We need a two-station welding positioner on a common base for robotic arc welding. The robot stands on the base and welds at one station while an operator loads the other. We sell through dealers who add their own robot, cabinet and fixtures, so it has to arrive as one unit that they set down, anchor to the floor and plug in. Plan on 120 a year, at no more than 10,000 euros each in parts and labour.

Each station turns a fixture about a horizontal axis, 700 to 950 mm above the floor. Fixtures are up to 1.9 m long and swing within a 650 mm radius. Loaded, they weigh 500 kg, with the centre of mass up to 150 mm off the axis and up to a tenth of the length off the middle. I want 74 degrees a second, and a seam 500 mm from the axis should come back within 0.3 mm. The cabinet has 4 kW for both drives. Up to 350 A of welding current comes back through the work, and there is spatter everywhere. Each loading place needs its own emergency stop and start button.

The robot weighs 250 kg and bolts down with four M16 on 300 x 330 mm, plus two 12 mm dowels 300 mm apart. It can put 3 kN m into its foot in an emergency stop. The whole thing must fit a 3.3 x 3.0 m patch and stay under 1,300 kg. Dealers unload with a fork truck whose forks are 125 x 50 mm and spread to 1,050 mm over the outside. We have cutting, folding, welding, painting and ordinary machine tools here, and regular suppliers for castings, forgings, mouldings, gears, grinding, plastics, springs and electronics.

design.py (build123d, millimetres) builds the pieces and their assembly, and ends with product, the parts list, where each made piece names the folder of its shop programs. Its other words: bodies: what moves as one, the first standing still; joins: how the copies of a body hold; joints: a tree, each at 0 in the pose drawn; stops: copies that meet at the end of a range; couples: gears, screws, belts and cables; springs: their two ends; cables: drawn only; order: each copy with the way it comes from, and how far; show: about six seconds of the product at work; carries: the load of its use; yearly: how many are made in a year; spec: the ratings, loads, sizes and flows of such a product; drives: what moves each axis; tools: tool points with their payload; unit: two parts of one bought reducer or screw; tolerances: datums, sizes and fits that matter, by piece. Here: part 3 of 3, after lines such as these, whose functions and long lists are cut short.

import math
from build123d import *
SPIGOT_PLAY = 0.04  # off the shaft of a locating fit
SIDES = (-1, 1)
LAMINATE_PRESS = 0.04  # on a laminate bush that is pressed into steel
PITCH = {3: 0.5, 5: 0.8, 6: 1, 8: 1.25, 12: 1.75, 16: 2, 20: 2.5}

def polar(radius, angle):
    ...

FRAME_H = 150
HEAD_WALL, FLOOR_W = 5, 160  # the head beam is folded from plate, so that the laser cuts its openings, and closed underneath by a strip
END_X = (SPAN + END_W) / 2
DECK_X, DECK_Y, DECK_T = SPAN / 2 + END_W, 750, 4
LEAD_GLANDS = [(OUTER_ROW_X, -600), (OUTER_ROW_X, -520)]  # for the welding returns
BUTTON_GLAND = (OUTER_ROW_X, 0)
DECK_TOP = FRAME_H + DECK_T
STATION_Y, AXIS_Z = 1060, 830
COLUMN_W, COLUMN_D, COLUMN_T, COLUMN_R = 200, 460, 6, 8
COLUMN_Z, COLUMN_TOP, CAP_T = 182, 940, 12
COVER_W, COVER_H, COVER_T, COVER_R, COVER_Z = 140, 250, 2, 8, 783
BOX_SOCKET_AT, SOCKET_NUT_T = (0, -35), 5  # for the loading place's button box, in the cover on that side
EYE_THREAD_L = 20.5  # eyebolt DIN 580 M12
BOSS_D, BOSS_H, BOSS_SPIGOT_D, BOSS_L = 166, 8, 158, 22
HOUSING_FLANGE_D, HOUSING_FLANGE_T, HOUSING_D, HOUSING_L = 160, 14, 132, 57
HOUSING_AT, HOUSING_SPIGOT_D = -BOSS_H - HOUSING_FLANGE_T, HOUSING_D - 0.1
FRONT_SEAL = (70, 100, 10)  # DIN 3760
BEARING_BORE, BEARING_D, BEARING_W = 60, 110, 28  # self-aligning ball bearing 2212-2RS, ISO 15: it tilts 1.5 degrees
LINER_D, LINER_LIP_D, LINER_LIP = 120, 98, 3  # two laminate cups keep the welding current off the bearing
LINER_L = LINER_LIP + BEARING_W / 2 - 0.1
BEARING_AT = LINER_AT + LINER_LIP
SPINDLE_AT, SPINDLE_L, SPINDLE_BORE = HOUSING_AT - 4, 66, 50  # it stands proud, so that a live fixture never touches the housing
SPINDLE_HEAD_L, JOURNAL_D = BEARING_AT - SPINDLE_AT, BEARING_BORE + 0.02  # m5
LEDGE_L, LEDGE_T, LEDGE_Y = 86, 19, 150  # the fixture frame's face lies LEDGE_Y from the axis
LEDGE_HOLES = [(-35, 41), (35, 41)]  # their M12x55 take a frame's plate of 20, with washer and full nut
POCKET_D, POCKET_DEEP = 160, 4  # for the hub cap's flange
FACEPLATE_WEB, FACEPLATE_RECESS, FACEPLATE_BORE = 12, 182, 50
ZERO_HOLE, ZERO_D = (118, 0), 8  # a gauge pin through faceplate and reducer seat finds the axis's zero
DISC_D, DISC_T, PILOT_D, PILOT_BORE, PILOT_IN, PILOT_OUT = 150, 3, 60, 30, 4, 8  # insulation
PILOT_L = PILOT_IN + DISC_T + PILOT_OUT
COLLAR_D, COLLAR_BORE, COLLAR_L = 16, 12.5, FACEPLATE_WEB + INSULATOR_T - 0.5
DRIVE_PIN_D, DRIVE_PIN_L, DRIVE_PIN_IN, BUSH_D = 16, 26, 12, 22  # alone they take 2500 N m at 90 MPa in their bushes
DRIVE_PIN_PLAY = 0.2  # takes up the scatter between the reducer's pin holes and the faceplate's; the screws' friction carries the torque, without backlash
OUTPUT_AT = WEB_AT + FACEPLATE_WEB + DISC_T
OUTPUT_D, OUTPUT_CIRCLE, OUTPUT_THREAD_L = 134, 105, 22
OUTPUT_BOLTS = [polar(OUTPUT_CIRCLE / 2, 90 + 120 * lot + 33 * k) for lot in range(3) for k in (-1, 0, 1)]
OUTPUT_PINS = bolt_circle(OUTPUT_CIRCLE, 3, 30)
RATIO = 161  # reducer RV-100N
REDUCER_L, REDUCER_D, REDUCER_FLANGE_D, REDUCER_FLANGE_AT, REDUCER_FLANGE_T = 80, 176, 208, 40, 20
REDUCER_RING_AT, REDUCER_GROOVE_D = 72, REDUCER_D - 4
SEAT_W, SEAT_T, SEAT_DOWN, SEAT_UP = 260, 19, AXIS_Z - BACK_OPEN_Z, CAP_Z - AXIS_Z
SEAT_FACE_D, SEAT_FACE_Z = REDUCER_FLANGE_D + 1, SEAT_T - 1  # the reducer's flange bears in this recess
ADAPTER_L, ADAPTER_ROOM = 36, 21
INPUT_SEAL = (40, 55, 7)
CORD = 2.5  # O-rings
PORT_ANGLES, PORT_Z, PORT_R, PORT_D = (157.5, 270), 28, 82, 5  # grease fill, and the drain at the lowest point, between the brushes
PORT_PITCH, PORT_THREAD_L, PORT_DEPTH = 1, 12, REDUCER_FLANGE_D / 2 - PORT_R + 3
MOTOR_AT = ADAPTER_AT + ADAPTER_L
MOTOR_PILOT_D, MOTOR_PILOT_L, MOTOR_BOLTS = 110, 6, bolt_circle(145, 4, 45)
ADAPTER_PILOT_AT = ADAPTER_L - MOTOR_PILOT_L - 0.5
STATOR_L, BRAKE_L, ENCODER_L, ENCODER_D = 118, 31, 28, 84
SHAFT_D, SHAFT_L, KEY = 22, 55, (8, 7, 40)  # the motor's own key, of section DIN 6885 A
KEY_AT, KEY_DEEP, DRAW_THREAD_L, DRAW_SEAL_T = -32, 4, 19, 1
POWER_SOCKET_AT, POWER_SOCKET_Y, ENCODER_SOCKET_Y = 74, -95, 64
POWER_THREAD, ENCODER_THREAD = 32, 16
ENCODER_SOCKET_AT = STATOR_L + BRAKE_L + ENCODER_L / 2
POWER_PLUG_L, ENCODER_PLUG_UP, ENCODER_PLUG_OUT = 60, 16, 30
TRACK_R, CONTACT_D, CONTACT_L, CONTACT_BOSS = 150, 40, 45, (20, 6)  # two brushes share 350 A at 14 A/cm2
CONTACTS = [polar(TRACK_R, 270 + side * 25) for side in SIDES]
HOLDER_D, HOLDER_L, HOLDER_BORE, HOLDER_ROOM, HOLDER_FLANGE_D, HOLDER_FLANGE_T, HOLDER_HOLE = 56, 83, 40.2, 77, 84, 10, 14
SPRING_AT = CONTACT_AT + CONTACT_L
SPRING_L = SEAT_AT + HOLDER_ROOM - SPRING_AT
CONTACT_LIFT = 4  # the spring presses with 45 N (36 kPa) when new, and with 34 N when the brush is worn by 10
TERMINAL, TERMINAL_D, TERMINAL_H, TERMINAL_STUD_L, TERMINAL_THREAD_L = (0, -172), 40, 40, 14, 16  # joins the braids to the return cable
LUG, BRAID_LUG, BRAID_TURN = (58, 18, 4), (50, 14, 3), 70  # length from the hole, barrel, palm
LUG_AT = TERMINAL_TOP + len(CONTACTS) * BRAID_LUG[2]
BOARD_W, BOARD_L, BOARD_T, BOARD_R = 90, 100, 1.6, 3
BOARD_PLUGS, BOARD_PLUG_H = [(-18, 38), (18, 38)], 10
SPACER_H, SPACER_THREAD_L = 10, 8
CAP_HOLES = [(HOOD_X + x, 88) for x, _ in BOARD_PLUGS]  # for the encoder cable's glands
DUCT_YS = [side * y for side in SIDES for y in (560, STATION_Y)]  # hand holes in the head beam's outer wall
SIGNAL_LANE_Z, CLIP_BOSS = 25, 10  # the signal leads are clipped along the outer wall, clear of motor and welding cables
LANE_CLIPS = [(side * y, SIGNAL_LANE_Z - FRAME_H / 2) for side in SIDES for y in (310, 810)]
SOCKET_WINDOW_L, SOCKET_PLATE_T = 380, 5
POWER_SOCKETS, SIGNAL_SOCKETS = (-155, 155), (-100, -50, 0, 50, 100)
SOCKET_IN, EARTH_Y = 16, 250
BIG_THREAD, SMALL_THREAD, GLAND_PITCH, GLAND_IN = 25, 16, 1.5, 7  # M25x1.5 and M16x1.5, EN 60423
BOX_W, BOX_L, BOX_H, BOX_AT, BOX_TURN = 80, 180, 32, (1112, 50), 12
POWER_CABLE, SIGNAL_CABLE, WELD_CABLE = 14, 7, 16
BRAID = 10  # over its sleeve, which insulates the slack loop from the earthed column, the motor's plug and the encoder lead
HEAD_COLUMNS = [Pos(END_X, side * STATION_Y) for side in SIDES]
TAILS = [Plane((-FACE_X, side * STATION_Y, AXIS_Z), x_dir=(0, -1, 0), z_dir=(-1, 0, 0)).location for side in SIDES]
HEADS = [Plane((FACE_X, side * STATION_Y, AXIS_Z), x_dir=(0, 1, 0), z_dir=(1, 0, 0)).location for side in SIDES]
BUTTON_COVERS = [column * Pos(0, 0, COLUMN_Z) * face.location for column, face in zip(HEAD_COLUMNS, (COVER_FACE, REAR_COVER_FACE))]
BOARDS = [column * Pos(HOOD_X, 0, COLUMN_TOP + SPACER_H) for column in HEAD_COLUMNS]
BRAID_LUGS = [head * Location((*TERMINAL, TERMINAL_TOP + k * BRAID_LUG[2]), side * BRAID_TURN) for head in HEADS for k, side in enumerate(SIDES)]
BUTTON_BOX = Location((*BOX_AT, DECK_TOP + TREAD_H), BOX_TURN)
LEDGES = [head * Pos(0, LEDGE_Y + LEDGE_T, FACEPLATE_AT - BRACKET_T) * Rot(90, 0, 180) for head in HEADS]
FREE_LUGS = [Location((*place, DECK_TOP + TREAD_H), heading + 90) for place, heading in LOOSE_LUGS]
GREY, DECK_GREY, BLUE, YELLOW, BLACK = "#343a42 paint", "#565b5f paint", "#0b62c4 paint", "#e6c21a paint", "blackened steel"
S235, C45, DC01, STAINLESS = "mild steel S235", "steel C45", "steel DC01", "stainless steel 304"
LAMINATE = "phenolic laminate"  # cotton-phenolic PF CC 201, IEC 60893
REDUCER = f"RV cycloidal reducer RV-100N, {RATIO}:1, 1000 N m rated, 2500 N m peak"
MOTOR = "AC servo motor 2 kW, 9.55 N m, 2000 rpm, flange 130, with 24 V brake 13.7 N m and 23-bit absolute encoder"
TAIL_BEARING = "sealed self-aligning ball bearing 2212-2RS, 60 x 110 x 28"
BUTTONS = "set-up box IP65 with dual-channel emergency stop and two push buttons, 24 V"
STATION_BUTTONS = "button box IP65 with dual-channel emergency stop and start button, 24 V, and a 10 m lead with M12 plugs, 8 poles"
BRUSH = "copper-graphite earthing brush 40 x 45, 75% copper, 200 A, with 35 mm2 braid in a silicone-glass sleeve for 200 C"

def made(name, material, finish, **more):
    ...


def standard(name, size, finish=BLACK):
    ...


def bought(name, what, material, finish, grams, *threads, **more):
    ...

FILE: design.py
def thread(male, size, start, end, pitch=None):
    return {"male": male, "d": size, "pitch": pitch or PITCH[size], "from": list(start), "to": list(end)}


def axial(male, size, start, end, pitch=None, place=(0, 0)):
    return thread(male, size, (*place, start), (*place, end), pitch)


PIECES = {}
for entry in [
    *(made(name, S235, GREY) for name in ("Tail beam", "Head beam", "Beam floor", "Beam cap", "Long beam", "Rear beam", "Port tube", "Long web", "Fork sleeve",
                                          "Pedestal beam", "Deck bearer", "Seam bar", "Side tab", "End tab", "Column pad", "Socket plate", "Pedestal foot", "Pedestal tube")),
    made("Duct cover", DC01, GREY),
    made("Column shim", STAINLESS, "steel"),
    *(made(name, S235, DECK_GREY) for name in ("Front deck", "Rear deck", "Deck hatch")),
    made("Pedestal pad", S235, "#a8a052 paint"),
    made("Pedestal top", S235, "#cfcab4 paint", inside=GREY),
    *(made(name, S235, BLUE) for name in ("Foot plate", "Tail column", "Head column", "Tail back", "Head back", "Column rib", "Tail top", "Head top",
                                          "Tail seat", "Reducer seat")),
    *(made(name, DC01, YELLOW) for name in ("Access cover", "Button cover", "Hood", "Hood end")),
    *(made(name, DC01, BLUE) for name in ("Motor guard", "Guard end")),
    *(made(name, C45, BLACK) for name in ("Tail housing", "Motor adapter", "Faceplate")),
    made("Tail spindle", C45, "steel"),
    *(made(name, S235, BLACK) for name in ("Bracket plate", "Bracket ledge", "Bracket gusset", "Clamp ring")),
    *(made(name, LAMINATE, "#8a5a2b plastic") for name in ("Insulating disc", "Insulating washer", "Insulating pilot", "Insulating collar", "Insulating bush",
                                                           "Insulating liner", "Contact holder")),
    *(made(name, LAMINATE, "black plastic") for name in ("Hub cap", "Track shroud")),
    made("Collector ring", "copper", "copper"),
    made("Contact spring", "spring steel", BLACK),
    made("Hood gasket", "foam", "black rubber"),
    made("Battery board", "FR4", "green plastic"),
    bought("Reducer case", REDUCER, "steel", BLACK, 4300),
    bought("Reducer output", REDUCER, "steel", "steel", 7600, *(axial(False, 12, 0, OUTPUT_THREAD_L, place=p) for p in OUTPUT_BOLTS)),
    bought("Reducer main bearing", REDUCER, "steel", "steel", 550),
    bought("Input gear", REDUCER, "steel", "steel", 420),
    bought("Motor stator", MOTOR, "aluminium", "black paint", 4500,
           thread(True, POWER_THREAD, (0, POWER_SOCKET_Y, POWER_SOCKET_AT), (0, POWER_SOCKET_Y + 12, POWER_SOCKET_AT), 1.5)),
    bought("Motor rotor", MOTOR, "steel", "steel", 2200, axial(False, 6, -SHAFT_L, DRAW_THREAD_L - SHAFT_L)),
    bought("Motor brake", MOTOR, "steel", "black paint", 1450),
    bought("Motor encoder", MOTOR, "plastic", "#b3261e plastic", 250,
           thread(True, ENCODER_THREAD, (0, ENCODER_SOCKET_Y, ENCODER_L / 2), (0, ENCODER_SOCKET_Y - 10, ENCODER_L / 2), 1)),
    bought("Motor key", "parallel key DIN 6885 A 8 x 7 x 40", "steel", "steel", 17),
    bought("Power plug", "keyed circular motor plug, 9 poles, 23 A", "aluminium", "#5b6048 paint", 110, axial(False, POWER_THREAD, -10, 0, 1.5)),
    bought("Encoder plug", "keyed elbow encoder plug, 10 poles", "plastic", "black plastic", 20, axial(False, ENCODER_THREAD, -8, 0, 1)),
    bought("Tail bearing inner ring", TAIL_BEARING, "steel", "steel", 680),
    bought("Tail bearing outer ring", TAIL_BEARING, "steel", "steel", 420),
    bought("Spindle circlip", "circlip DIN 471 60 x 2", "spring steel", BLACK, 13, flexible=True),
    bought("Housing circlip", "light circlip for bores SB 120 x 2.5", "spring steel", BLACK, 33, flexible=True),
    bought("Front seal", "radial shaft seal DIN 3760 70 x 100 x 10", "rubber NBR", "black rubber", 55),
    bought("Input seal", "radial shaft seal DIN 3760 40 x 55 x 7", "rubber NBR", "black rubber", 12),
    bought("Grease plug", "taper screw plug DIN 906 M8x1", "steel", BLACK, 2, axial(True, 8, 0, -8, PORT_PITCH)),
    bought("Draw bolt seal", "bonded seal washer M6, 6.7 x 11 x 1", "steel", "zinc steel", 0.4),
    *(bought(name, "conical spring washer DIN 6796 M12, 13 x 29 x 3", "spring steel", BLACK, 12) for name in ("Faceplate washer", "Terminal washer")),
    *(bought(name, "pull dowel ISO 8735 10 m6 x 32", "steel", "steel", 17) for name in ("Column dowel", "Bracket dowel", "Fixture dowel")),
    bought("Drive pin", "hardened dowel pin ISO 8734 16 m6 x 26", "steel", "steel", 40),
    bought("Pedestal pin", "hardened locating pin, round head 12 g6, shank 10 m6", "steel", "steel", 24),
    bought("Diamond pin", "hardened locating pin, diamond head 12 g6, shank 10 m6", "steel", "steel", 19),
    bought("Zero plug", "silicone plug for a hole of 8", "silicone", "black rubber", 1),
    bought("Return contact", BRUSH, "copper-graphite", "#6b4a3a plastic", 380),
    bought("Braid lug", "tinned copper cable lug 35 mm2, M12", "copper", "tin", 25),
    bought("Terminal post", "standoff insulator 40 x 40 with M12 stud and M12 brass insert", "plastic", "#8c2a1e plastic", 110,
           axial(True, 12, 0, -TERMINAL_STUD_L), axial(False, 12, TERMINAL_H, TERMINAL_H - TERMINAL_THREAD_L)),
    bought("Eyebolt", "lifting eyebolt DIN 580 M12", "steel", "zinc steel", 180, axial(True, 12, 0, -EYE_THREAD_L)),
    *(bought(name, "tinned copper cable lug 70 mm2, M12", "copper", "tin", 45) for name in ("Contact lug", "Return lug")),
    bought("Return gland", "cable gland M25x1.5", "plastic", "black plastic", 20, axial(True, BIG_THREAD, 0, -GLAND_IN, GLAND_PITCH)),
    bought("Button gland", "cable gland M16x1.5", "plastic", "black plastic", 8, axial(True, SMALL_THREAD, 0, -GLAND_IN, GLAND_PITCH)),
    bought("Encoder gland", "EMC cable gland M16x1.5, which clamps the screen", "brass", "nickel", 25, axial(True, SMALL_THREAD, 0, -GLAND_IN, GLAND_PITCH)),
    bought("Lane clip", "cable clip for two leads of 7, with M5 insert", "plastic", "black plastic", 5, axial(False, 5, 0, CLIP_BOSS - 2)),
    *(bought(name, f"open grommet for a hole of 50 in a wall of {wall}", "rubber EPDM", "black rubber", 11) for name, wall in (("Grommet", HEAD_WALL), ("Air line grommet", COLUMN_T))),
    bought("Power socket", "M23 panel socket, 6 poles, 630 V 30 A", "brass", "nickel", 70, axial(True, BIG_THREAD, 0, -GLAND_IN, GLAND_PITCH)),
    bought("Signal socket", "M12 panel socket, 8 poles, 30 V 2 A", "brass", "nickel", 25, axial(True, SMALL_THREAD, 0, -GLAND_IN, GLAND_PITCH)),
    bought("Encoder socket", "M12 panel socket, 5 poles, screened, 60 V 4 A", "brass", "nickel", 25, axial(True, SMALL_THREAD, 0, -GLAND_IN, GLAND_PITCH)),
    bought("Button box", BUTTONS, "aluminium", "#a9adb0 paint", 450),
    bought("Emergency stop button", BUTTONS, "plastic", "#c8203c plastic", 50),
    bought("Zeroing button", BUTTONS, "plastic", "black plastic", 25),
    bought("Station box", STATION_BUTTONS, "aluminium", YELLOW, 450),
    bought("Station stop button", STATION_BUTTONS, "plastic", "#c8203c plastic", 50),
    bought("Start button", STATION_BUTTONS, "plastic", "#1c8a3c plastic", 25),
    bought("Box socket", "M12 panel socket, 8 poles, 30 V 2 A", "brass", "nickel", 25, axial(True, SMALL_THREAD, 0, -GLAND_IN, GLAND_PITCH)),
    bought("Socket nut", "panel nut M16x1.5", "brass", "nickel", 6, axial(False, SMALL_THREAD, 0, SOCKET_NUT_T, GLAND_PITCH)),
    bought("Board spacer", "hexagon spacer M3 x 10, male-female", "brass", "brass", 2, axial(True, 3, 0, -6), axial(False, 3, SPACER_H, SPACER_H - 7)),
    *(standard(name, f"ISO4762 {size}") for name, size in (
        ("Pedestal screw", "M20x55"), ("Column screw", "M16x45"), ("Faceplate screw", "M12x45"), ("Bracket screw, thread lock", "M12x30"), ("Fixture screw", "M12x55"),
        ("Terminal screw", "M12x25"), ("Reducer screw", "M8x70"), ("Motor screw", "M8x20"), ("Housing screw", "M6x20"), ("Draw bolt, thread lock", "M6x35"),
        ("Holder screw", "M5x20"), ("Board screw", "M3x6"))),
    *(standard(name, f"ISO7380 {size}", "zinc steel") for name, size in (
        ("Cover screw", "M5x10"), ("Guard screw", "M5x10"), ("Duct screw", "M5x10"), ("Hood screw", "M5x12"), ("Socket plate screw", "M5x12"), ("Lane clip screw", "M5x12"))),
    standard("Earth screw", "ISO4762 M6x12", "zinc steel"),
    standard("Hatch screw", "ISO7380 M6x12"),
    *(standard(name, "ISO10642 M5x12") for name in ("Ring screw", "Shroud screw")),
    standard("Pedestal washer", "ISO7089 M20"),
    standard("Fixture washer", "ISO7089 M12"),
    standard("Column washer", "ISO7089 M16", "zinc steel"),
    *(standard(name, "ISO7089 M6", "zinc steel") for name in ("Hood washer", "Earth washer")),
    standard("Fixture nut", "ISO4032 M12"),
    standard("Reducer O-ring", f"ORING {REDUCER_GROOVE_D}x{CORD}", "black rubber"),
    standard("Motor O-ring", f"ORING {MOTOR_PILOT_D}x{CORD}", "black rubber"),
]:
    PIECES |= entry

UP, DOWN, RIGHT, LEFT, BACK, FRONT = [0, 0, 1], [0, 0, -1], [1, 0, 0], [-1, 0, 0], [0, 1, 0], [0, -1, 0]
STATIONS = list(enumerate("AB"))


def named(piece, count=1, lot=0):
    """Names of that many copies, from the lot (station or column) with that index."""
    return [f"{piece}-{lot * count + k + 1}" for k in range(count)]


def pairs(first, second, how):
    return [[a, b, how] for a in first for b in second]


def put(names, way, travel):
    return {"put": names, "from": way, "travel": travel}


def group(name, steps, way, travel):
    """Built aside, then put in place."""
    return [{"group": name, "steps": steps}, put([f"@{name}"], way, travel)]


def cable(diameter, *path, start="frame", finish="black rubber", bend=3.5):
    """Straight runs between the corners of its path, with bends of so many diameters' radius."""
    points = [Vector(p) for p in path]
    ways = [(b - a).normalized() for a, b in zip(points, points[1:])]
    through = [(points[0], ways[0])]
    for corner, before, after in zip(points[1:], ways, ways[1:]):
        setback = bend * diameter * math.tan(math.radians(before.get_angle(after)) / 2)
        through += [(corner - before * setback, before), (corner + after * setback, after)]
    through.append((points[-1], ways[-1]))
    return {"d": diameter, "finish": finish, "through": [["frame" if k else start, list(point), list(way)] for k, (point, way) in enumerate(through)]}


def spot(frame, x, y, z):
    return (frame * Pos(x, y, z)).position


# Welds are MAG, and TIG on hoods and guards. Weldments are stress-relieved by vibration before they are cut again.
# A column's foot is ground, and its seat is then faced and bored from outside, square to the foot and 667.5 +-0.1 above it.
# The frame is too large for the mill: its pads are faced first, welded on in a jig and drilled with a magnetic drill, and shims take up the rest
FRAME_JOINS = [
    *(join for k, beam in enumerate((["Long beam-1"], ["Rear beam-1"])) for join in (
        pairs(named("Long web", 1, k), beam + named("Fork sleeve", 2) + named("Pedestal beam", 2) + named("Deck bearer", 2), "weld")
        + pairs(beam, ["Tail beam-1", "Head beam-1"] + named("Side tab", 2, k) + named("Fork sleeve", 2), "weld"))),
    *pairs(["Port tube-1"], ["Rear beam-1", "Long web-2"], "weld"),
    ["Beam floor-1", "Head beam-1", "weld"],
    *(join for k, beam in enumerate(("Tail beam-1", "Head beam-1")) for join in
      pairs([beam], [f"Beam cap-{k + 1}", f"Beam cap-{k + 3}"] + named("End tab", 4, k) + named("Column pad", 4, k), "weld")),
    *(join for bar, ends in zip(named("Seam bar", 4), (["Tail beam-1", "Deck bearer-1"], ["Deck bearer-1", "Pedestal beam-1"], ["Pedestal beam-2", "Deck bearer-2"],
                                                       ["Deck bearer-2", "Head beam-1"])) for join in pairs([bar], ends, "weld")),
    *pairs(named("Long web", 2), ["Tail beam-1", "Head beam-1"], "weld"),
    *pairs(["Pedestal pad-1"], named("Pedestal beam", 2), "weld"),
    *pairs(["Front deck-1"], ["Long beam-1", "Tail beam-1", "Head beam-1"], "weld"),
    *pairs(["Rear deck-1"], ["Rear beam-1", "Tail beam-1", "Front deck-1"], "weld"),
    *pairs(["Pedestal tube-1"], ["Pedestal foot-1", "Pedestal top-1"], "weld"),
    *([pad, dowel, "press"] for pad, dowel in zip(named("Column pad", 8), named("Column dowel", 8))),
    *pairs(["Pedestal pad-1"], ["Pedestal pin-1", "Diamond pin-1"], "press"),
    # The set-up box stays on the deck, for whoever zeroes the axes or teaches the robot there; on site the lugs go to the welder and the stations' boxes to the cell
    ["Button box-1", "Deck hatch-1", "rests"],
    ["Station box-1", "Front deck-1", "rests"],
    ["Station box-2", "Rear deck-1", "rests"],
    *pairs(named("Return lug", 2), ["Front deck-1"], "rests"),
]

def station_joins(s):
    def one(piece):
        return named(piece, 1, s)

    return [
        *pairs(one("Tail column"), one("Foot plate") + one("Column rib") + one("Tail back") + one("Tail seat") + one("Tail top"), "weld"),
        *pairs(one("Head column"), named("Foot plate", 1, s + 2) + named("Column rib", 1, s + 2) + one("Head back") + one("Reducer seat") + one("Head top"), "weld"),
        *pairs(one("Bracket ledge"), one("Bracket plate") + named("Bracket gusset", 2, s), "weld"),
        *pairs(one("Bracket plate"), named("Bracket gusset", 2, s), "weld"),
        *pairs(one("Reducer seat"), one("Head top"), "weld"),
        *pairs(one("Motor guard"), named("Guard end", 2, s), "weld"),
        *pairs(one("Hood"), named("Hood end", 2, s), "weld"),
        *pairs(one("Tail housing"), one("Front seal") + named("Insulating liner", 2, s), "press"),
        *pairs(one("Tail spindle"), one("Tail bearing inner ring"), "press"),
        *pairs(one("Motor adapter"), one("Input seal"), "press"),
        *pairs(one("Reducer output"), named("Drive pin", 3, s), "press"),
        *pairs(one("Faceplate"), named("Bracket dowel", 2, s) + named("Insulating bush", 3, s) + one("Zero plug"), "press"),
        *pairs(one("Bracket ledge"), named("Fixture dowel", 2, s), "press"),
    ]


def tailstock(s, letter):
    def one(piece):
        return named(piece, 1, s)

    front_liner, rear_liner = named("Insulating liner", 2, s)
    return [
        {"put": one("Foot plate")}, put(one("Tail column"), UP, 30), put(one("Column rib"), UP, 400), put(one("Tail seat"), RIGHT, 30),
        put(one("Tail top"), UP, 30), put(one("Tail back"), LEFT, 30),
        *group(f"tail cartridge {letter}", [
            {"put": one("Tail housing")}, put([front_liner], LEFT, 50),
            *group(f"tail spindle {letter}", [{"put": one("Tail spindle")}, put(one("Tail bearing inner ring") + one("Tail bearing outer ring"), LEFT, 50),
                                              put(one("Spindle circlip"), LEFT, 25)], LEFT, 70),
            put([rear_liner], LEFT, 40), put(one("Housing circlip"), LEFT, 20), put(one("Front seal"), RIGHT, 20)], RIGHT, 70),
        put(named("Housing screw", 6, s), RIGHT, 40), put(named("Eyebolt", 2, s), UP, 30), put(one("Air line grommet"), LEFT, 20),
    ]


def headstock(s, letter):
    def one(piece):
        return named(piece, 1, s)

    return [
        {"put": named("Foot plate", 1, s + 2)}, put(one("Head column"), UP, 30), put(named("Column rib", 1, s + 2), UP, 400), put(one("Reducer seat"), LEFT, 30),
        put(one("Head top"), UP, 30), put(one("Head back"), RIGHT, 30),
        # The drive pins are pressed in on the bench, with a ring anvil under the output's bare back, so that no bearing takes the force
        *group(f"reducer {letter}", [{"put": one("Reducer case") + one("Reducer output") + named("Reducer main bearing", 2, s)},
                                     put(named("Drive pin", 3, s), LEFT, 20), put(one("Reducer O-ring"), RIGHT, 20)], RIGHT, 250),
        *group(f"adapter {letter}", [{"put": one("Motor adapter")}, put(one("Input seal"), RIGHT, 30), put(one("Motor O-ring"), RIGHT, 10),
                                     *(put([plug], [0, *polar(1, angle)], 20) for plug, angle in zip(named("Grease plug", 2, s), PORT_ANGLES))], RIGHT, 200),
        put(named("Reducer screw", 16, s), RIGHT, 220),
        put(one("Track shroud"), LEFT, 30), put(named("Shroud screw", 4, s), LEFT, 30),
        put(one("Insulating pilot"), LEFT, 20), put(one("Insulating disc"), LEFT, 20),
        *group(f"faceplate {letter}", [{"put": one("Faceplate")}, put(named("Insulating bush", 3, s), LEFT, 20), put(one("Collector ring"), RIGHT, 20),
                                       put(named("Ring screw", 6, s), RIGHT, 20)], LEFT, 40),
        put(named("Insulating collar", 9, s), LEFT, 20), put(one("Insulating washer"), LEFT, 20), put(one("Clamp ring"), LEFT, 20),
        put(named("Faceplate washer", 9, s), LEFT, 20), put(named("Faceplate screw", 9, s), LEFT, 55), put(one("Hub cap") + one("Zero plug"), LEFT, 30),
        *group(f"bracket {letter}", [{"put": one("Bracket plate")}, put(one("Bracket ledge"), LEFT, 20), put(named("Bracket gusset", 2, s), UP, 30),
                                     put(named("Fixture dowel", 2, s), UP, 40)], LEFT, 40),
        put(named("Bracket screw, thread lock", 6, s), LEFT, 45), put(named("Bracket dowel", 2, s), LEFT, 45),
        put(named("Fixture screw", 2, s), UP, 60), put(named("Fixture washer", 2, s), DOWN, 40), put(named("Fixture nut", 2, s), DOWN, 40),
        *(step for k in (2 * s, 2 * s + 1) for step in group(f"contact {k + 1}", [
            {"put": named("Contact holder", 1, k)}, put(named("Contact spring", 1, k), LEFT, 80), put(named("Return contact", 1, k), LEFT, 50)], RIGHT, 240)),
        put(named("Holder screw", 6, s), RIGHT, 220), put(one("Terminal post"), RIGHT, 220),
        *(put([name], RIGHT, 170) for name in named("Braid lug", 2, s)), {"put": one("Contact lug"), "path": [[40, 0, 0], [0, 0, 40], [130, 0, 0]]},
        put(one("Terminal washer"), RIGHT, 170), put(one("Terminal screw"), RIGHT, 170),
        *group(f"motor {letter}", [{"put": one("Motor stator") + one("Motor rotor") + one("Motor brake") + one("Motor encoder")}, put(one("Motor key"), UP, 10),
                                   put(one("Input gear"), LEFT, 60), put(one("Draw bolt seal"), LEFT, 10), put(one("Draw bolt, thread lock"), LEFT, 45)], RIGHT, 240),
        put(named("Motor screw", 4, s), RIGHT, 210), put(one("Power plug"), DOWN, 15), put(one("Encoder plug"), UP, 8.5),
        put(named("Encoder gland", 2, s) + named("Board spacer", 4, s), UP, 20), put(one("Battery board"), UP, 20), put(named("Board screw", 4, s), UP, 20),
        put(named("Eyebolt", 2, s + 2), UP, 30),
    ]


def closing(s, letter):
    def one(piece):
        return named(piece, 1, s)

    outward, inward = (FRONT, BACK) if SIDES[s] < 0 else (BACK, FRONT)
    return [
        put(one("Hood gasket"), UP, 30), put(named("Hood washer", 4, s), UP, 10),
        *group(f"hood {letter}", [{"put": one("Hood")}, put(named("Hood end", 2, s), DOWN, 80)], UP, 40), put(named("Hood screw", 4, s), UP, 20),
        *group(f"guard {letter}", [{"put": one("Motor guard")}, put(named("Guard end", 2, s), LEFT, 60)], RIGHT, 60), put(named("Guard screw", 6, s), RIGHT, 20),
        *group(f"buttons {letter}", [{"put": one("Button cover")}, put(one("Box socket"), outward, 30), put(one("Socket nut"), inward, 20)], outward, 50),
        put(named("Cover screw", 4, s + 4), outward, 20),
    ]


def through_hand_hole(clip, y):
    """A lane clip goes in by the nearest hand hole."""
    hole = min(DUCT_YS, key=lambda place: abs(place - y))
    return {"put": [clip], "path": [[-10, 0, 0], [0, 0, FRAME_H / 2 - SIGNAL_LANE_Z], [0, hole - y, 0], [60, 0, 0]]}


# All screws of the drives and tail cartridges go in with thread lock. The weldments are painted before the first screw goes in.
# Each headstock is shimmed until its axis points at the tailstock, which is shimmed and shifted until its bearing's centre lies within 0.2 of it; then both are dowelled
ORDER = [
    {"put": ["Long web-1"]}, put(named("Fork sleeve", 2), FRONT, 1500), put(named("Pedestal beam", 2) + named("Deck bearer", 2), BACK, 20), put(["Long web-2"], BACK, 120),
    put(["Long beam-1"], FRONT, 120), put(["Rear beam-1"], BACK, 120), put(["Port tube-1"], BACK, 120),
    put(["Tail beam-1"], LEFT, 30), *group("duct", [{"put": ["Head beam-1"]}, put(["Beam floor-1"], DOWN, 20)], RIGHT, 30),
    put(named("Beam cap", 2), FRONT, 20), put(named("Beam cap", 2, 1), BACK, 20), put(named("Side tab", 4) + named("End tab", 8), UP, 170),
    put(named("Column pad", 8) + named("Seam bar", 4) + ["Pedestal pad-1"], UP, 20), put(["Front deck-1"], UP, 40), put(["Rear deck-1"], UP, 40),
    put(named("Grommet", 6) + named("Column shim", 16) + ["Pedestal pin-1", "Diamond pin-1"], UP, 20),
    *group("pedestal", [{"put": ["Pedestal foot-1"]}, put(["Pedestal tube-1"], UP, 20), put(["Pedestal top-1"], UP, 20)], UP, 30),
    put(named("Pedestal washer", 4), UP, 20), put(named("Pedestal screw", 4), UP, 65),
    *(step for s, letter in STATIONS for step in group(f"headstock {letter}", headstock(s, letter), UP, 30) + group(f"tailstock {letter}", tailstock(s, letter), UP, 30)),
    put(named("Column washer", 16), UP, 20), put(named("Column screw", 16), UP, 55), put(named("Column dowel", 8), UP, 40),
    *(step for k, (y, _) in enumerate(LANE_CLIPS) for step in (through_hand_hole(f"Lane clip-{k + 1}", y), put(named("Lane clip screw", 1, k), RIGHT, 20))),
    *group("sockets", [{"put": ["Socket plate-1"]}, put(named("Power socket", 2) + named("Signal socket", 3) + named("Encoder socket", 2), RIGHT, 30)], RIGHT, 30),
    put(named("Socket plate screw", 6) + ["Earth washer-1"], RIGHT, 20), put(["Earth screw-1"], RIGHT, 30),
    put(named("Return gland", 2) + ["Button gland-1"], UP, 20), put(["Deck hatch-1"], UP, 50), put(named("Hatch screw", 4), UP, 20),
    put(["Button box-1", "Emergency stop button-1"] + named("Zeroing button", 2), UP, 20), put(named("Return lug", 2), UP, 20),
    put(named("Station box", 2) + named("Station stop button", 2) + named("Start button", 2), UP, 20),
    put(named("Duct cover", 4), RIGHT, 20), put(named("Duct screw", 16), RIGHT, 20),
    *(step for s, letter in STATIONS for step in closing(s, letter)),
    *(step for k, way in enumerate((FRONT, FRONT, BACK, FRONT)) for step in (put(named("Access cover", 1, k), way, 20), put(named("Cover screw", 4, k), way, 20))),
]

TABLE = {"Reducer output": 1, "Drive pin": 3, "Insulating disc": 1, "Insulating pilot": 1, "Faceplate": 1, "Insulating bush": 3, "Insulating collar": 9,
         "Insulating washer": 1, "Clamp ring": 1, "Faceplate washer": 9, "Faceplate screw": 9, "Hub cap": 1, "Zero plug": 1, "Collector ring": 1, "Ring screw": 6,
         "Bracket plate": 1, "Bracket ledge": 1, "Bracket gusset": 2, "Bracket dowel": 2, "Bracket screw, thread lock": 6,
         "Fixture screw": 2, "Fixture washer": 2, "Fixture nut": 2, "Fixture dowel": 2}
ROTOR = {"Motor rotor": 1, "Motor key": 1, "Input gear": 1, "Draw bolt seal": 1, "Draw bolt, thread lock": 1}
SPINDLE = {"Tail spindle": 1, "Tail bearing inner ring": 1, "Spindle circlip": 1}
# Each brush: its number, its station's index, its name and its frame, whose z = 0 is the column's inner face
BRUSHES = [(2 * s + k + 1, s, f"{letter}{k + 1}", HEADS[s] * Pos(*place)) for s, letter in STATIONS for k, place in enumerate(CONTACTS)]

SOCKET_X, SOCKET_Z = DECK_X + SOCKET_PLATE_T - SOCKET_IN, FRAME_H / 2
SIGNAL_LANES = [DECK_X - HEAD_WALL - CLIP_BOSS - (k + 0.5) * (SIGNAL_CABLE + 1) for k in (0, 1)]  # encoder, buttons
POWER_LANE_Y = STATION_Y - 60  # from here the motor cables follow the head beam's middle, past the signal leads that drop from a headstock
RETURN_LANE_Z, LOOP_Z, BRAID_LOOP_AT = 45, COLUMN_TOP + 52, 122  # in the head beam; under the hood; behind the brushes
RETURN_ARCS = [[(1070, -410, 196)], [(1060, -365, 215)]]  # over the deck


def signal_run(side, lane, x, y):
    """From under a headstock along the clips of that lane to its socket."""
    lane_x, rise_x, socket_y = SIGNAL_LANES[lane], SIGNAL_LANES[lane] - 35, side * SIGNAL_SOCKETS[lane - 2]
    floor_run = [(x, y), (lane_x, y), (lane_x, side * 270), (rise_x, side * 200), (rise_x, socket_y)]
    return [*((*point, SIGNAL_LANE_Z) for point in floor_run), (rise_x, socket_y, SOCKET_Z), (SOCKET_X, socket_y, SOCKET_Z)]


def braid(number, name, frame):
    """From a brush in a slack loop to the terminal post."""
    lug, (length, barrel, _) = BRAID_LUGS[number - 1], BRAID_LUG
    loop, turn = spot(frame, 0, 0, BRAID_LOOP_AT), spot(lug, 0, -length - 80, barrel / 2)
    return cable(BRAID, spot(frame, 0, 0, SPRING_AT + CONTACT_BOSS[1]), loop, (loop.X, turn.Y, turn.Z), turn, spot(lug, 0, -length, barrel / 2),
                 start=f"contact {name}", finish="#8c2a1e plastic", bend=3)


def station_cables(s):
    side, head, column, lug, (lug_l, lug_d, _) = SIDES[s], HEADS[s], HEAD_COLUMNS[s], FREE_LUGS[s], LUG
    plug = spot(head, 0, POWER_SOCKET_Y - POWER_PLUG_L, MOTOR_AT + POWER_SOCKET_AT)
    encoder = spot(head, 0, ENCODER_SOCKET_Y + ENCODER_PLUG_UP, MOTOR_AT + ENCODER_SOCKET_AT - ENCODER_PLUG_OUT)
    to_motor, to_base = (spot(BOARDS[s], x, y, BOARD_T + BOARD_PLUG_H) for x, y in BOARD_PLUGS)
    barrel = spot(head, 0, TERMINAL[1] - lug_l, LUG_AT + lug_d / 2)
    buttons = [spot(BUTTON_COVERS[s], *BOX_SOCKET_AT, COVER_T - SOCKET_IN - run) for run in (0, 56)]
    drop_x, drop_y = CAP_HOLES[1][0] + 8, CAP_HOLES[1][1] - side * 10
    down = [spot(column, *point) for point in ((0, side * 160, 680), (55, side * 105, 620), (55, side * 105, 500), (75, side * 105, 440), (75, drop_y, 320), (drop_x, drop_y, 260))]
    hole_y, (gland_x, gland_y), power_y = side * STATION_Y + CAP_HOLES[0][1], LEAD_GLANDS[s], side * POWER_SOCKETS[-1]
    return [
        cable(POWER_CABLE, plug, (plug.X, plug.Y, SOCKET_Z), (END_X, side * POWER_LANE_Y, SOCKET_Z), (END_X, power_y, SOCKET_Z), (SOCKET_X, power_y, SOCKET_Z)),
        cable(SIGNAL_CABLE, encoder, (to_motor.X, encoder.Y, encoder.Z), (to_motor.X, hole_y, encoder.Z), (to_motor.X, hole_y, LOOP_Z), (to_motor.X, to_motor.Y, LOOP_Z), to_motor),
        cable(SIGNAL_CABLE, to_base, (to_base.X, to_base.Y, LOOP_Z), (to_base.X, hole_y, LOOP_Z), *signal_run(side, 0, to_base.X, hole_y)),
        cable(SIGNAL_CABLE, *buttons, *down, *signal_run(side, 1, down[-1].X, down[-1].Y)),
        cable(WELD_CABLE, barrel, (barrel.X, barrel.Y, RETURN_LANE_Z), (barrel.X, gland_y, RETURN_LANE_Z), (gland_x, gland_y, RETURN_LANE_Z), (gland_x, gland_y, DECK_TOP + 95),
              *RETURN_ARCS[s], spot(lug, 0, -lug_l - 45, lug_d / 2), spot(lug, 0, -lug_l, lug_d / 2)),
    ]


BUTTON_CABLE = cable(SIGNAL_CABLE, spot(BUTTON_BOX, BOX_W / 2 + 20, 0, BOX_H / 2), spot(BUTTON_BOX, BOX_W / 2 + 50, 0, BOX_H / 2), (BUTTON_GLAND[0] - 50, 15, DECK_TOP + 55),
                     (*BUTTON_GLAND, DECK_TOP + 55), (*BUTTON_GLAND, SOCKET_Z), (SOCKET_X, 0, SOCKET_Z))


def round_face(diameter, z, size, place=(0, 0), **more):
    return {"at": [place[0] + diameter / 2, place[1], z], "size": size, **more}


def drawing(datums, *features):
    return {"general": "ISO 2768-mK", "datums": datums, "features": list(features)}


# Bands lie about the sizes as drawn. The dowel holes of columns and brackets are reamed through all their pieces at once, after aligning
TOLERANCES = {
    "together": [["Foot plate", "Column pad"], ["Bracket plate", "Faceplate"]],
    "Tail seat": drawing([[HOUSING_D / 2 + 4, 0, 0], [HOUSING_D / 2, 0, BOSS_L / 2]], round_face(HOUSING_D, BOSS_L / 2, "H8")),
    "Tail housing": drawing([[HOUSING_FLANGE_D / 2 - 5, 0, HOUSING_FLANGE_T], [HOUSING_SPIGOT_D / 2, 0, 2 * HOUSING_FLANGE_T]],
                            round_face(HOUSING_SPIGOT_D, 2 * HOUSING_FLANGE_T, "h8"), round_face(LINER_D, 2 * HOUSING_FLANGE_T, "JS7", position=0.03),
                            round_face(FRONT_SEAL[1], FRONT_SEAL[2] / 2, "H8", position=0.1)),
    "Insulating liner": drawing([[BEARING_D / 2, 0, 0], [(LINER_D + LAMINATE_PRESS) / 2, 0, LINER_L / 2]],
                                round_face(LINER_D + LAMINATE_PRESS, LINER_L / 2, "js8"), round_face(BEARING_D, LINER_L / 2, "H8", position=0.05)),
    "Tail spindle": drawing([[FRONT_SEAL[0] / 2 - 3, 0, SPINDLE_HEAD_L], [JOURNAL_D / 2, 0, 2 * SPINDLE_HEAD_L]],
                            round_face(JOURNAL_D, 2 * SPINDLE_HEAD_L, "js5", ra=0.8), round_face(SPINDLE_BORE, SPINDLE_L / 2, "H7", position=0.05),
                            round_face(FRONT_SEAL[0], SPINDLE_HEAD_L / 2, "h9", ra=0.4)),
    "Reducer seat": drawing([[REDUCER_D / 2 + 5, 0, SEAT_FACE_Z], [REDUCER_D / 2, 0, SEAT_T / 2]],
                            round_face(REDUCER_D, SEAT_T / 2, "H7"), round_face(ZERO_D, SEAT_T / 2, "H7", ZERO_HOLE, position=0.05),
                            *(round_face(HOLDER_D, SEAT_T / 2, "H9", place) for place in CONTACTS)),
    "Motor adapter": drawing([[REDUCER_D / 2 + 5, 0, 0], [REDUCER_D / 2, 0, ADAPTER_ROOM / 2]],
                             round_face(REDUCER_D, ADAPTER_ROOM / 2, "H7", position=0.03), round_face(MOTOR_PILOT_D, ADAPTER_PILOT_AT + 2, "H7", position=0.03),
                             round_face(INPUT_SEAL[1], ADAPTER_PILOT_AT - INPUT_SEAL[2] / 2, "H8", position=0.05)),
    "Faceplate": drawing([[FACEPLATE_RECESS / 2 - 10, 0, POCKET_DEEP + FACEPLATE_WEB], [PILOT_D / 2, 0, FACEPLATE_WEB]],
                         round_face(PILOT_D, FACEPLATE_WEB, "H7"), round_face(ZERO_D, FACEPLATE_WEB, "H7", ZERO_HOLE, position=0.05),
                         *(round_face(BUSH_D, FACEPLATE_WEB, "H7", place, position=0.04) for place in OUTPUT_PINS)),
    "Insulating pilot": drawing([[PILOT_D / 2 - 5, 0, 0]], round_face(PILOT_D - SPIGOT_PLAY, PILOT_L / 2, "h8")),
    "Insulating bush": drawing([[BUSH_D / 2 - 1, 0, 0]], round_face(BUSH_D + LAMINATE_PRESS, FACEPLATE_WEB / 2, "js8"), round_face(DRIVE_PIN_D + DRIVE_PIN_PLAY, FACEPLATE_WEB / 2, "JS8")),
    "Insulating collar": drawing([[COLLAR_D / 2 - 1, 0, 0]], round_face(COLLAR_D - 0.2, COLLAR_L / 2, "h11")),
    "Contact holder": drawing([[HOLDER_FLANGE_D / 2 - 3, 0, SEAT_T]], round_face(HOLDER_D - 0.2, SEAT_T / 2, "h10"), round_face(HOLDER_BORE, SEAT_T, "H10")),
}

product = {
    "name": "Two-station welding positioner on a robot base",
    "yearly": 120,
    "pieces": PIECES,
    "bodies": {"frame": ["Tail beam-1"],
               **{f"{body} {letter}": [name for piece, count in pieces.items() for name in named(piece, count, s)]
                  for s, letter in STATIONS for body, pieces in (("table", TABLE), ("rotor", ROTOR), ("spindle", SPINDLE))},
               **{f"contact {name}": [f"Return contact-{number}"] for number, _, name, _ in BRUSHES}},
    "joins": FRAME_JOINS + station_joins(0) + station_joins(1),
    "joints": [joint for s, letter in STATIONS for joint in (
        {"name": f"station {letter}", "type": "hinge", "on": "frame", "moves": f"table {letter}", "at": list(spot(HEADS[s], 0, 0, OUTPUT_AT + REDUCER_L / 2)), "axis": RIGHT, "range": [-360, 360]},
        {"name": f"motor {letter}", "type": "hinge", "on": "frame", "moves": f"rotor {letter}", "at": list(spot(HEADS[s], 0, 0, MOTOR_AT + STATOR_L / 2)), "axis": RIGHT},
        {"name": f"tail {letter}", "type": "hinge", "on": "frame", "moves": f"spindle {letter}", "at": list(spot(TAILS[s], 0, 0, BEARING_AT + BEARING_W / 2)), "axis": RIGHT})]
    + [{"name": f"brush {name}", "type": "slide", "on": "frame", "moves": f"contact {name}", "at": list(spot(frame, 0, 0, SPRING_AT)), "axis": RIGHT, "range": [0, CONTACT_LIFT]}
       for _, _, name, frame in BRUSHES],
    # The ring is a brush's forward stop; the brush follows it as it wears, and is changed when it is 35 long
    "stops": [{"joint": f"brush {name}", "at": place, "between": [f"Return contact-{number}", other]}
              for number, s, name, _ in BRUSHES for place, other in ((0, f"Collector ring-{s + 1}"), (CONTACT_LIFT, f"Contact holder-{number}"))],
    "couples": [{"follows": f"motor {letter}", "drive": f"station {letter}", "ratio": RATIO, "between": [f"Input gear-{s + 1}", f"Reducer output-{s + 1}"], "unit": True}
                for s, letter in STATIONS],
    # The motor could give 9.55 N m x 161 x 0.8 = 1230 N m; the amplifier limits it to 7.76 N m, for the reducer's rated 1000 N m
    "drives": [{"joint": f"station {letter}", "by": [f"Motor stator-{s + 1}", f"Motor rotor-{s + 1}"], "rated": 1000, "peak": 1000, "speed": 74, "brake": True}
               for s, letter in STATIONS],
    "tools": [{"on": f"Bracket ledge-{s + 1}", "at": list(spot(LEDGES[s], 0, LEDGE_HOLES[0][1], LEDGE_T)), "payload_kg": 500} for s, _ in STATIONS],
    "springs": [{"copy": f"Contact spring-{number}", "from": [f"contact {name}", list(spot(frame, 0, 0, SPRING_AT))],
                 "to": ["frame", list(spot(frame, 0, 0, SPRING_AT + SPRING_L))]} for number, _, name, frame in BRUSHES],
    # Supply, all from the robot's cabinet through the socket plate:
    #   motors: a servo amplifier each, 3 x 200 V, 9.9 A rated, 30 A peak, whose overload cut-out guards the motor; power socket, 4 x 2.5 mm2 with the earth core, power plug
    #   brakes: the amplifier's brake relay, 24 V, 0.8 A each; 2 x 0.75 mm2 in the same cable
    #   encoders: the amplifier's encoder input, 5 V, 0.15 A each; encoder socket, battery board (3.6 V backup), encoder plug; the screen runs through, bonded at the glands
    #   emergency stops, one at each loading place and one on the set-up box: two channels each to the safety relay, 24 V, 50 mA, which takes the torque off
    #     both amplifiers and drops the brakes; a signal socket each. A station's box plugs into its headstock's cover by a lead of 10 m. The cell's light curtain at a loading place takes the torque off that station's amplifier alone
    #   start and zeroing buttons: an input of the controller each, 24 V, 10 mA, in the cable of the stop beside them
    #   welding return: 350 A a station from faceplate and collector ring through two brushes, their sleeved braids of 35 mm2 and the terminal post, and by 70 mm2 to the welder's
    #     terminal; laminate parts the faceplate from the reducer and the tail bearing from its housing, so that no bearing leads it to the frame
    #   earth: the frame at the earth screw, on a bare spot; the columns through their bare feet and shims; the motors through their earth cores
    "cables": station_cables(0) + station_cables(1) + [braid(number, name, frame) for number, _, name, frame in BRUSHES] + [BUTTON_CABLE],
    "order": ORDER,
    "tolerances": TOLERANCES,
    "show": [{"move": {"station A": 180}, "seconds": 2.5},
             {"move": {"station A": 360, "station B": -180}, "seconds": 2.5},
             {"move": {"station A": 270, "station B": -90}, "seconds": 1.3}],
    "carries": [{"on": ["Pedestal top-1"], "newtons": 2500}, *({"on": [f"Tail spindle-{s + 1}"], "newtons": 2900} for s, _ in STATIONS)],
    "spec": {"grams": 1_100_000, "watts": 4000, "mates": [["Motor adapter-1", "PCD 145"], ["Faceplate-1", "PCD 270"]]},
}
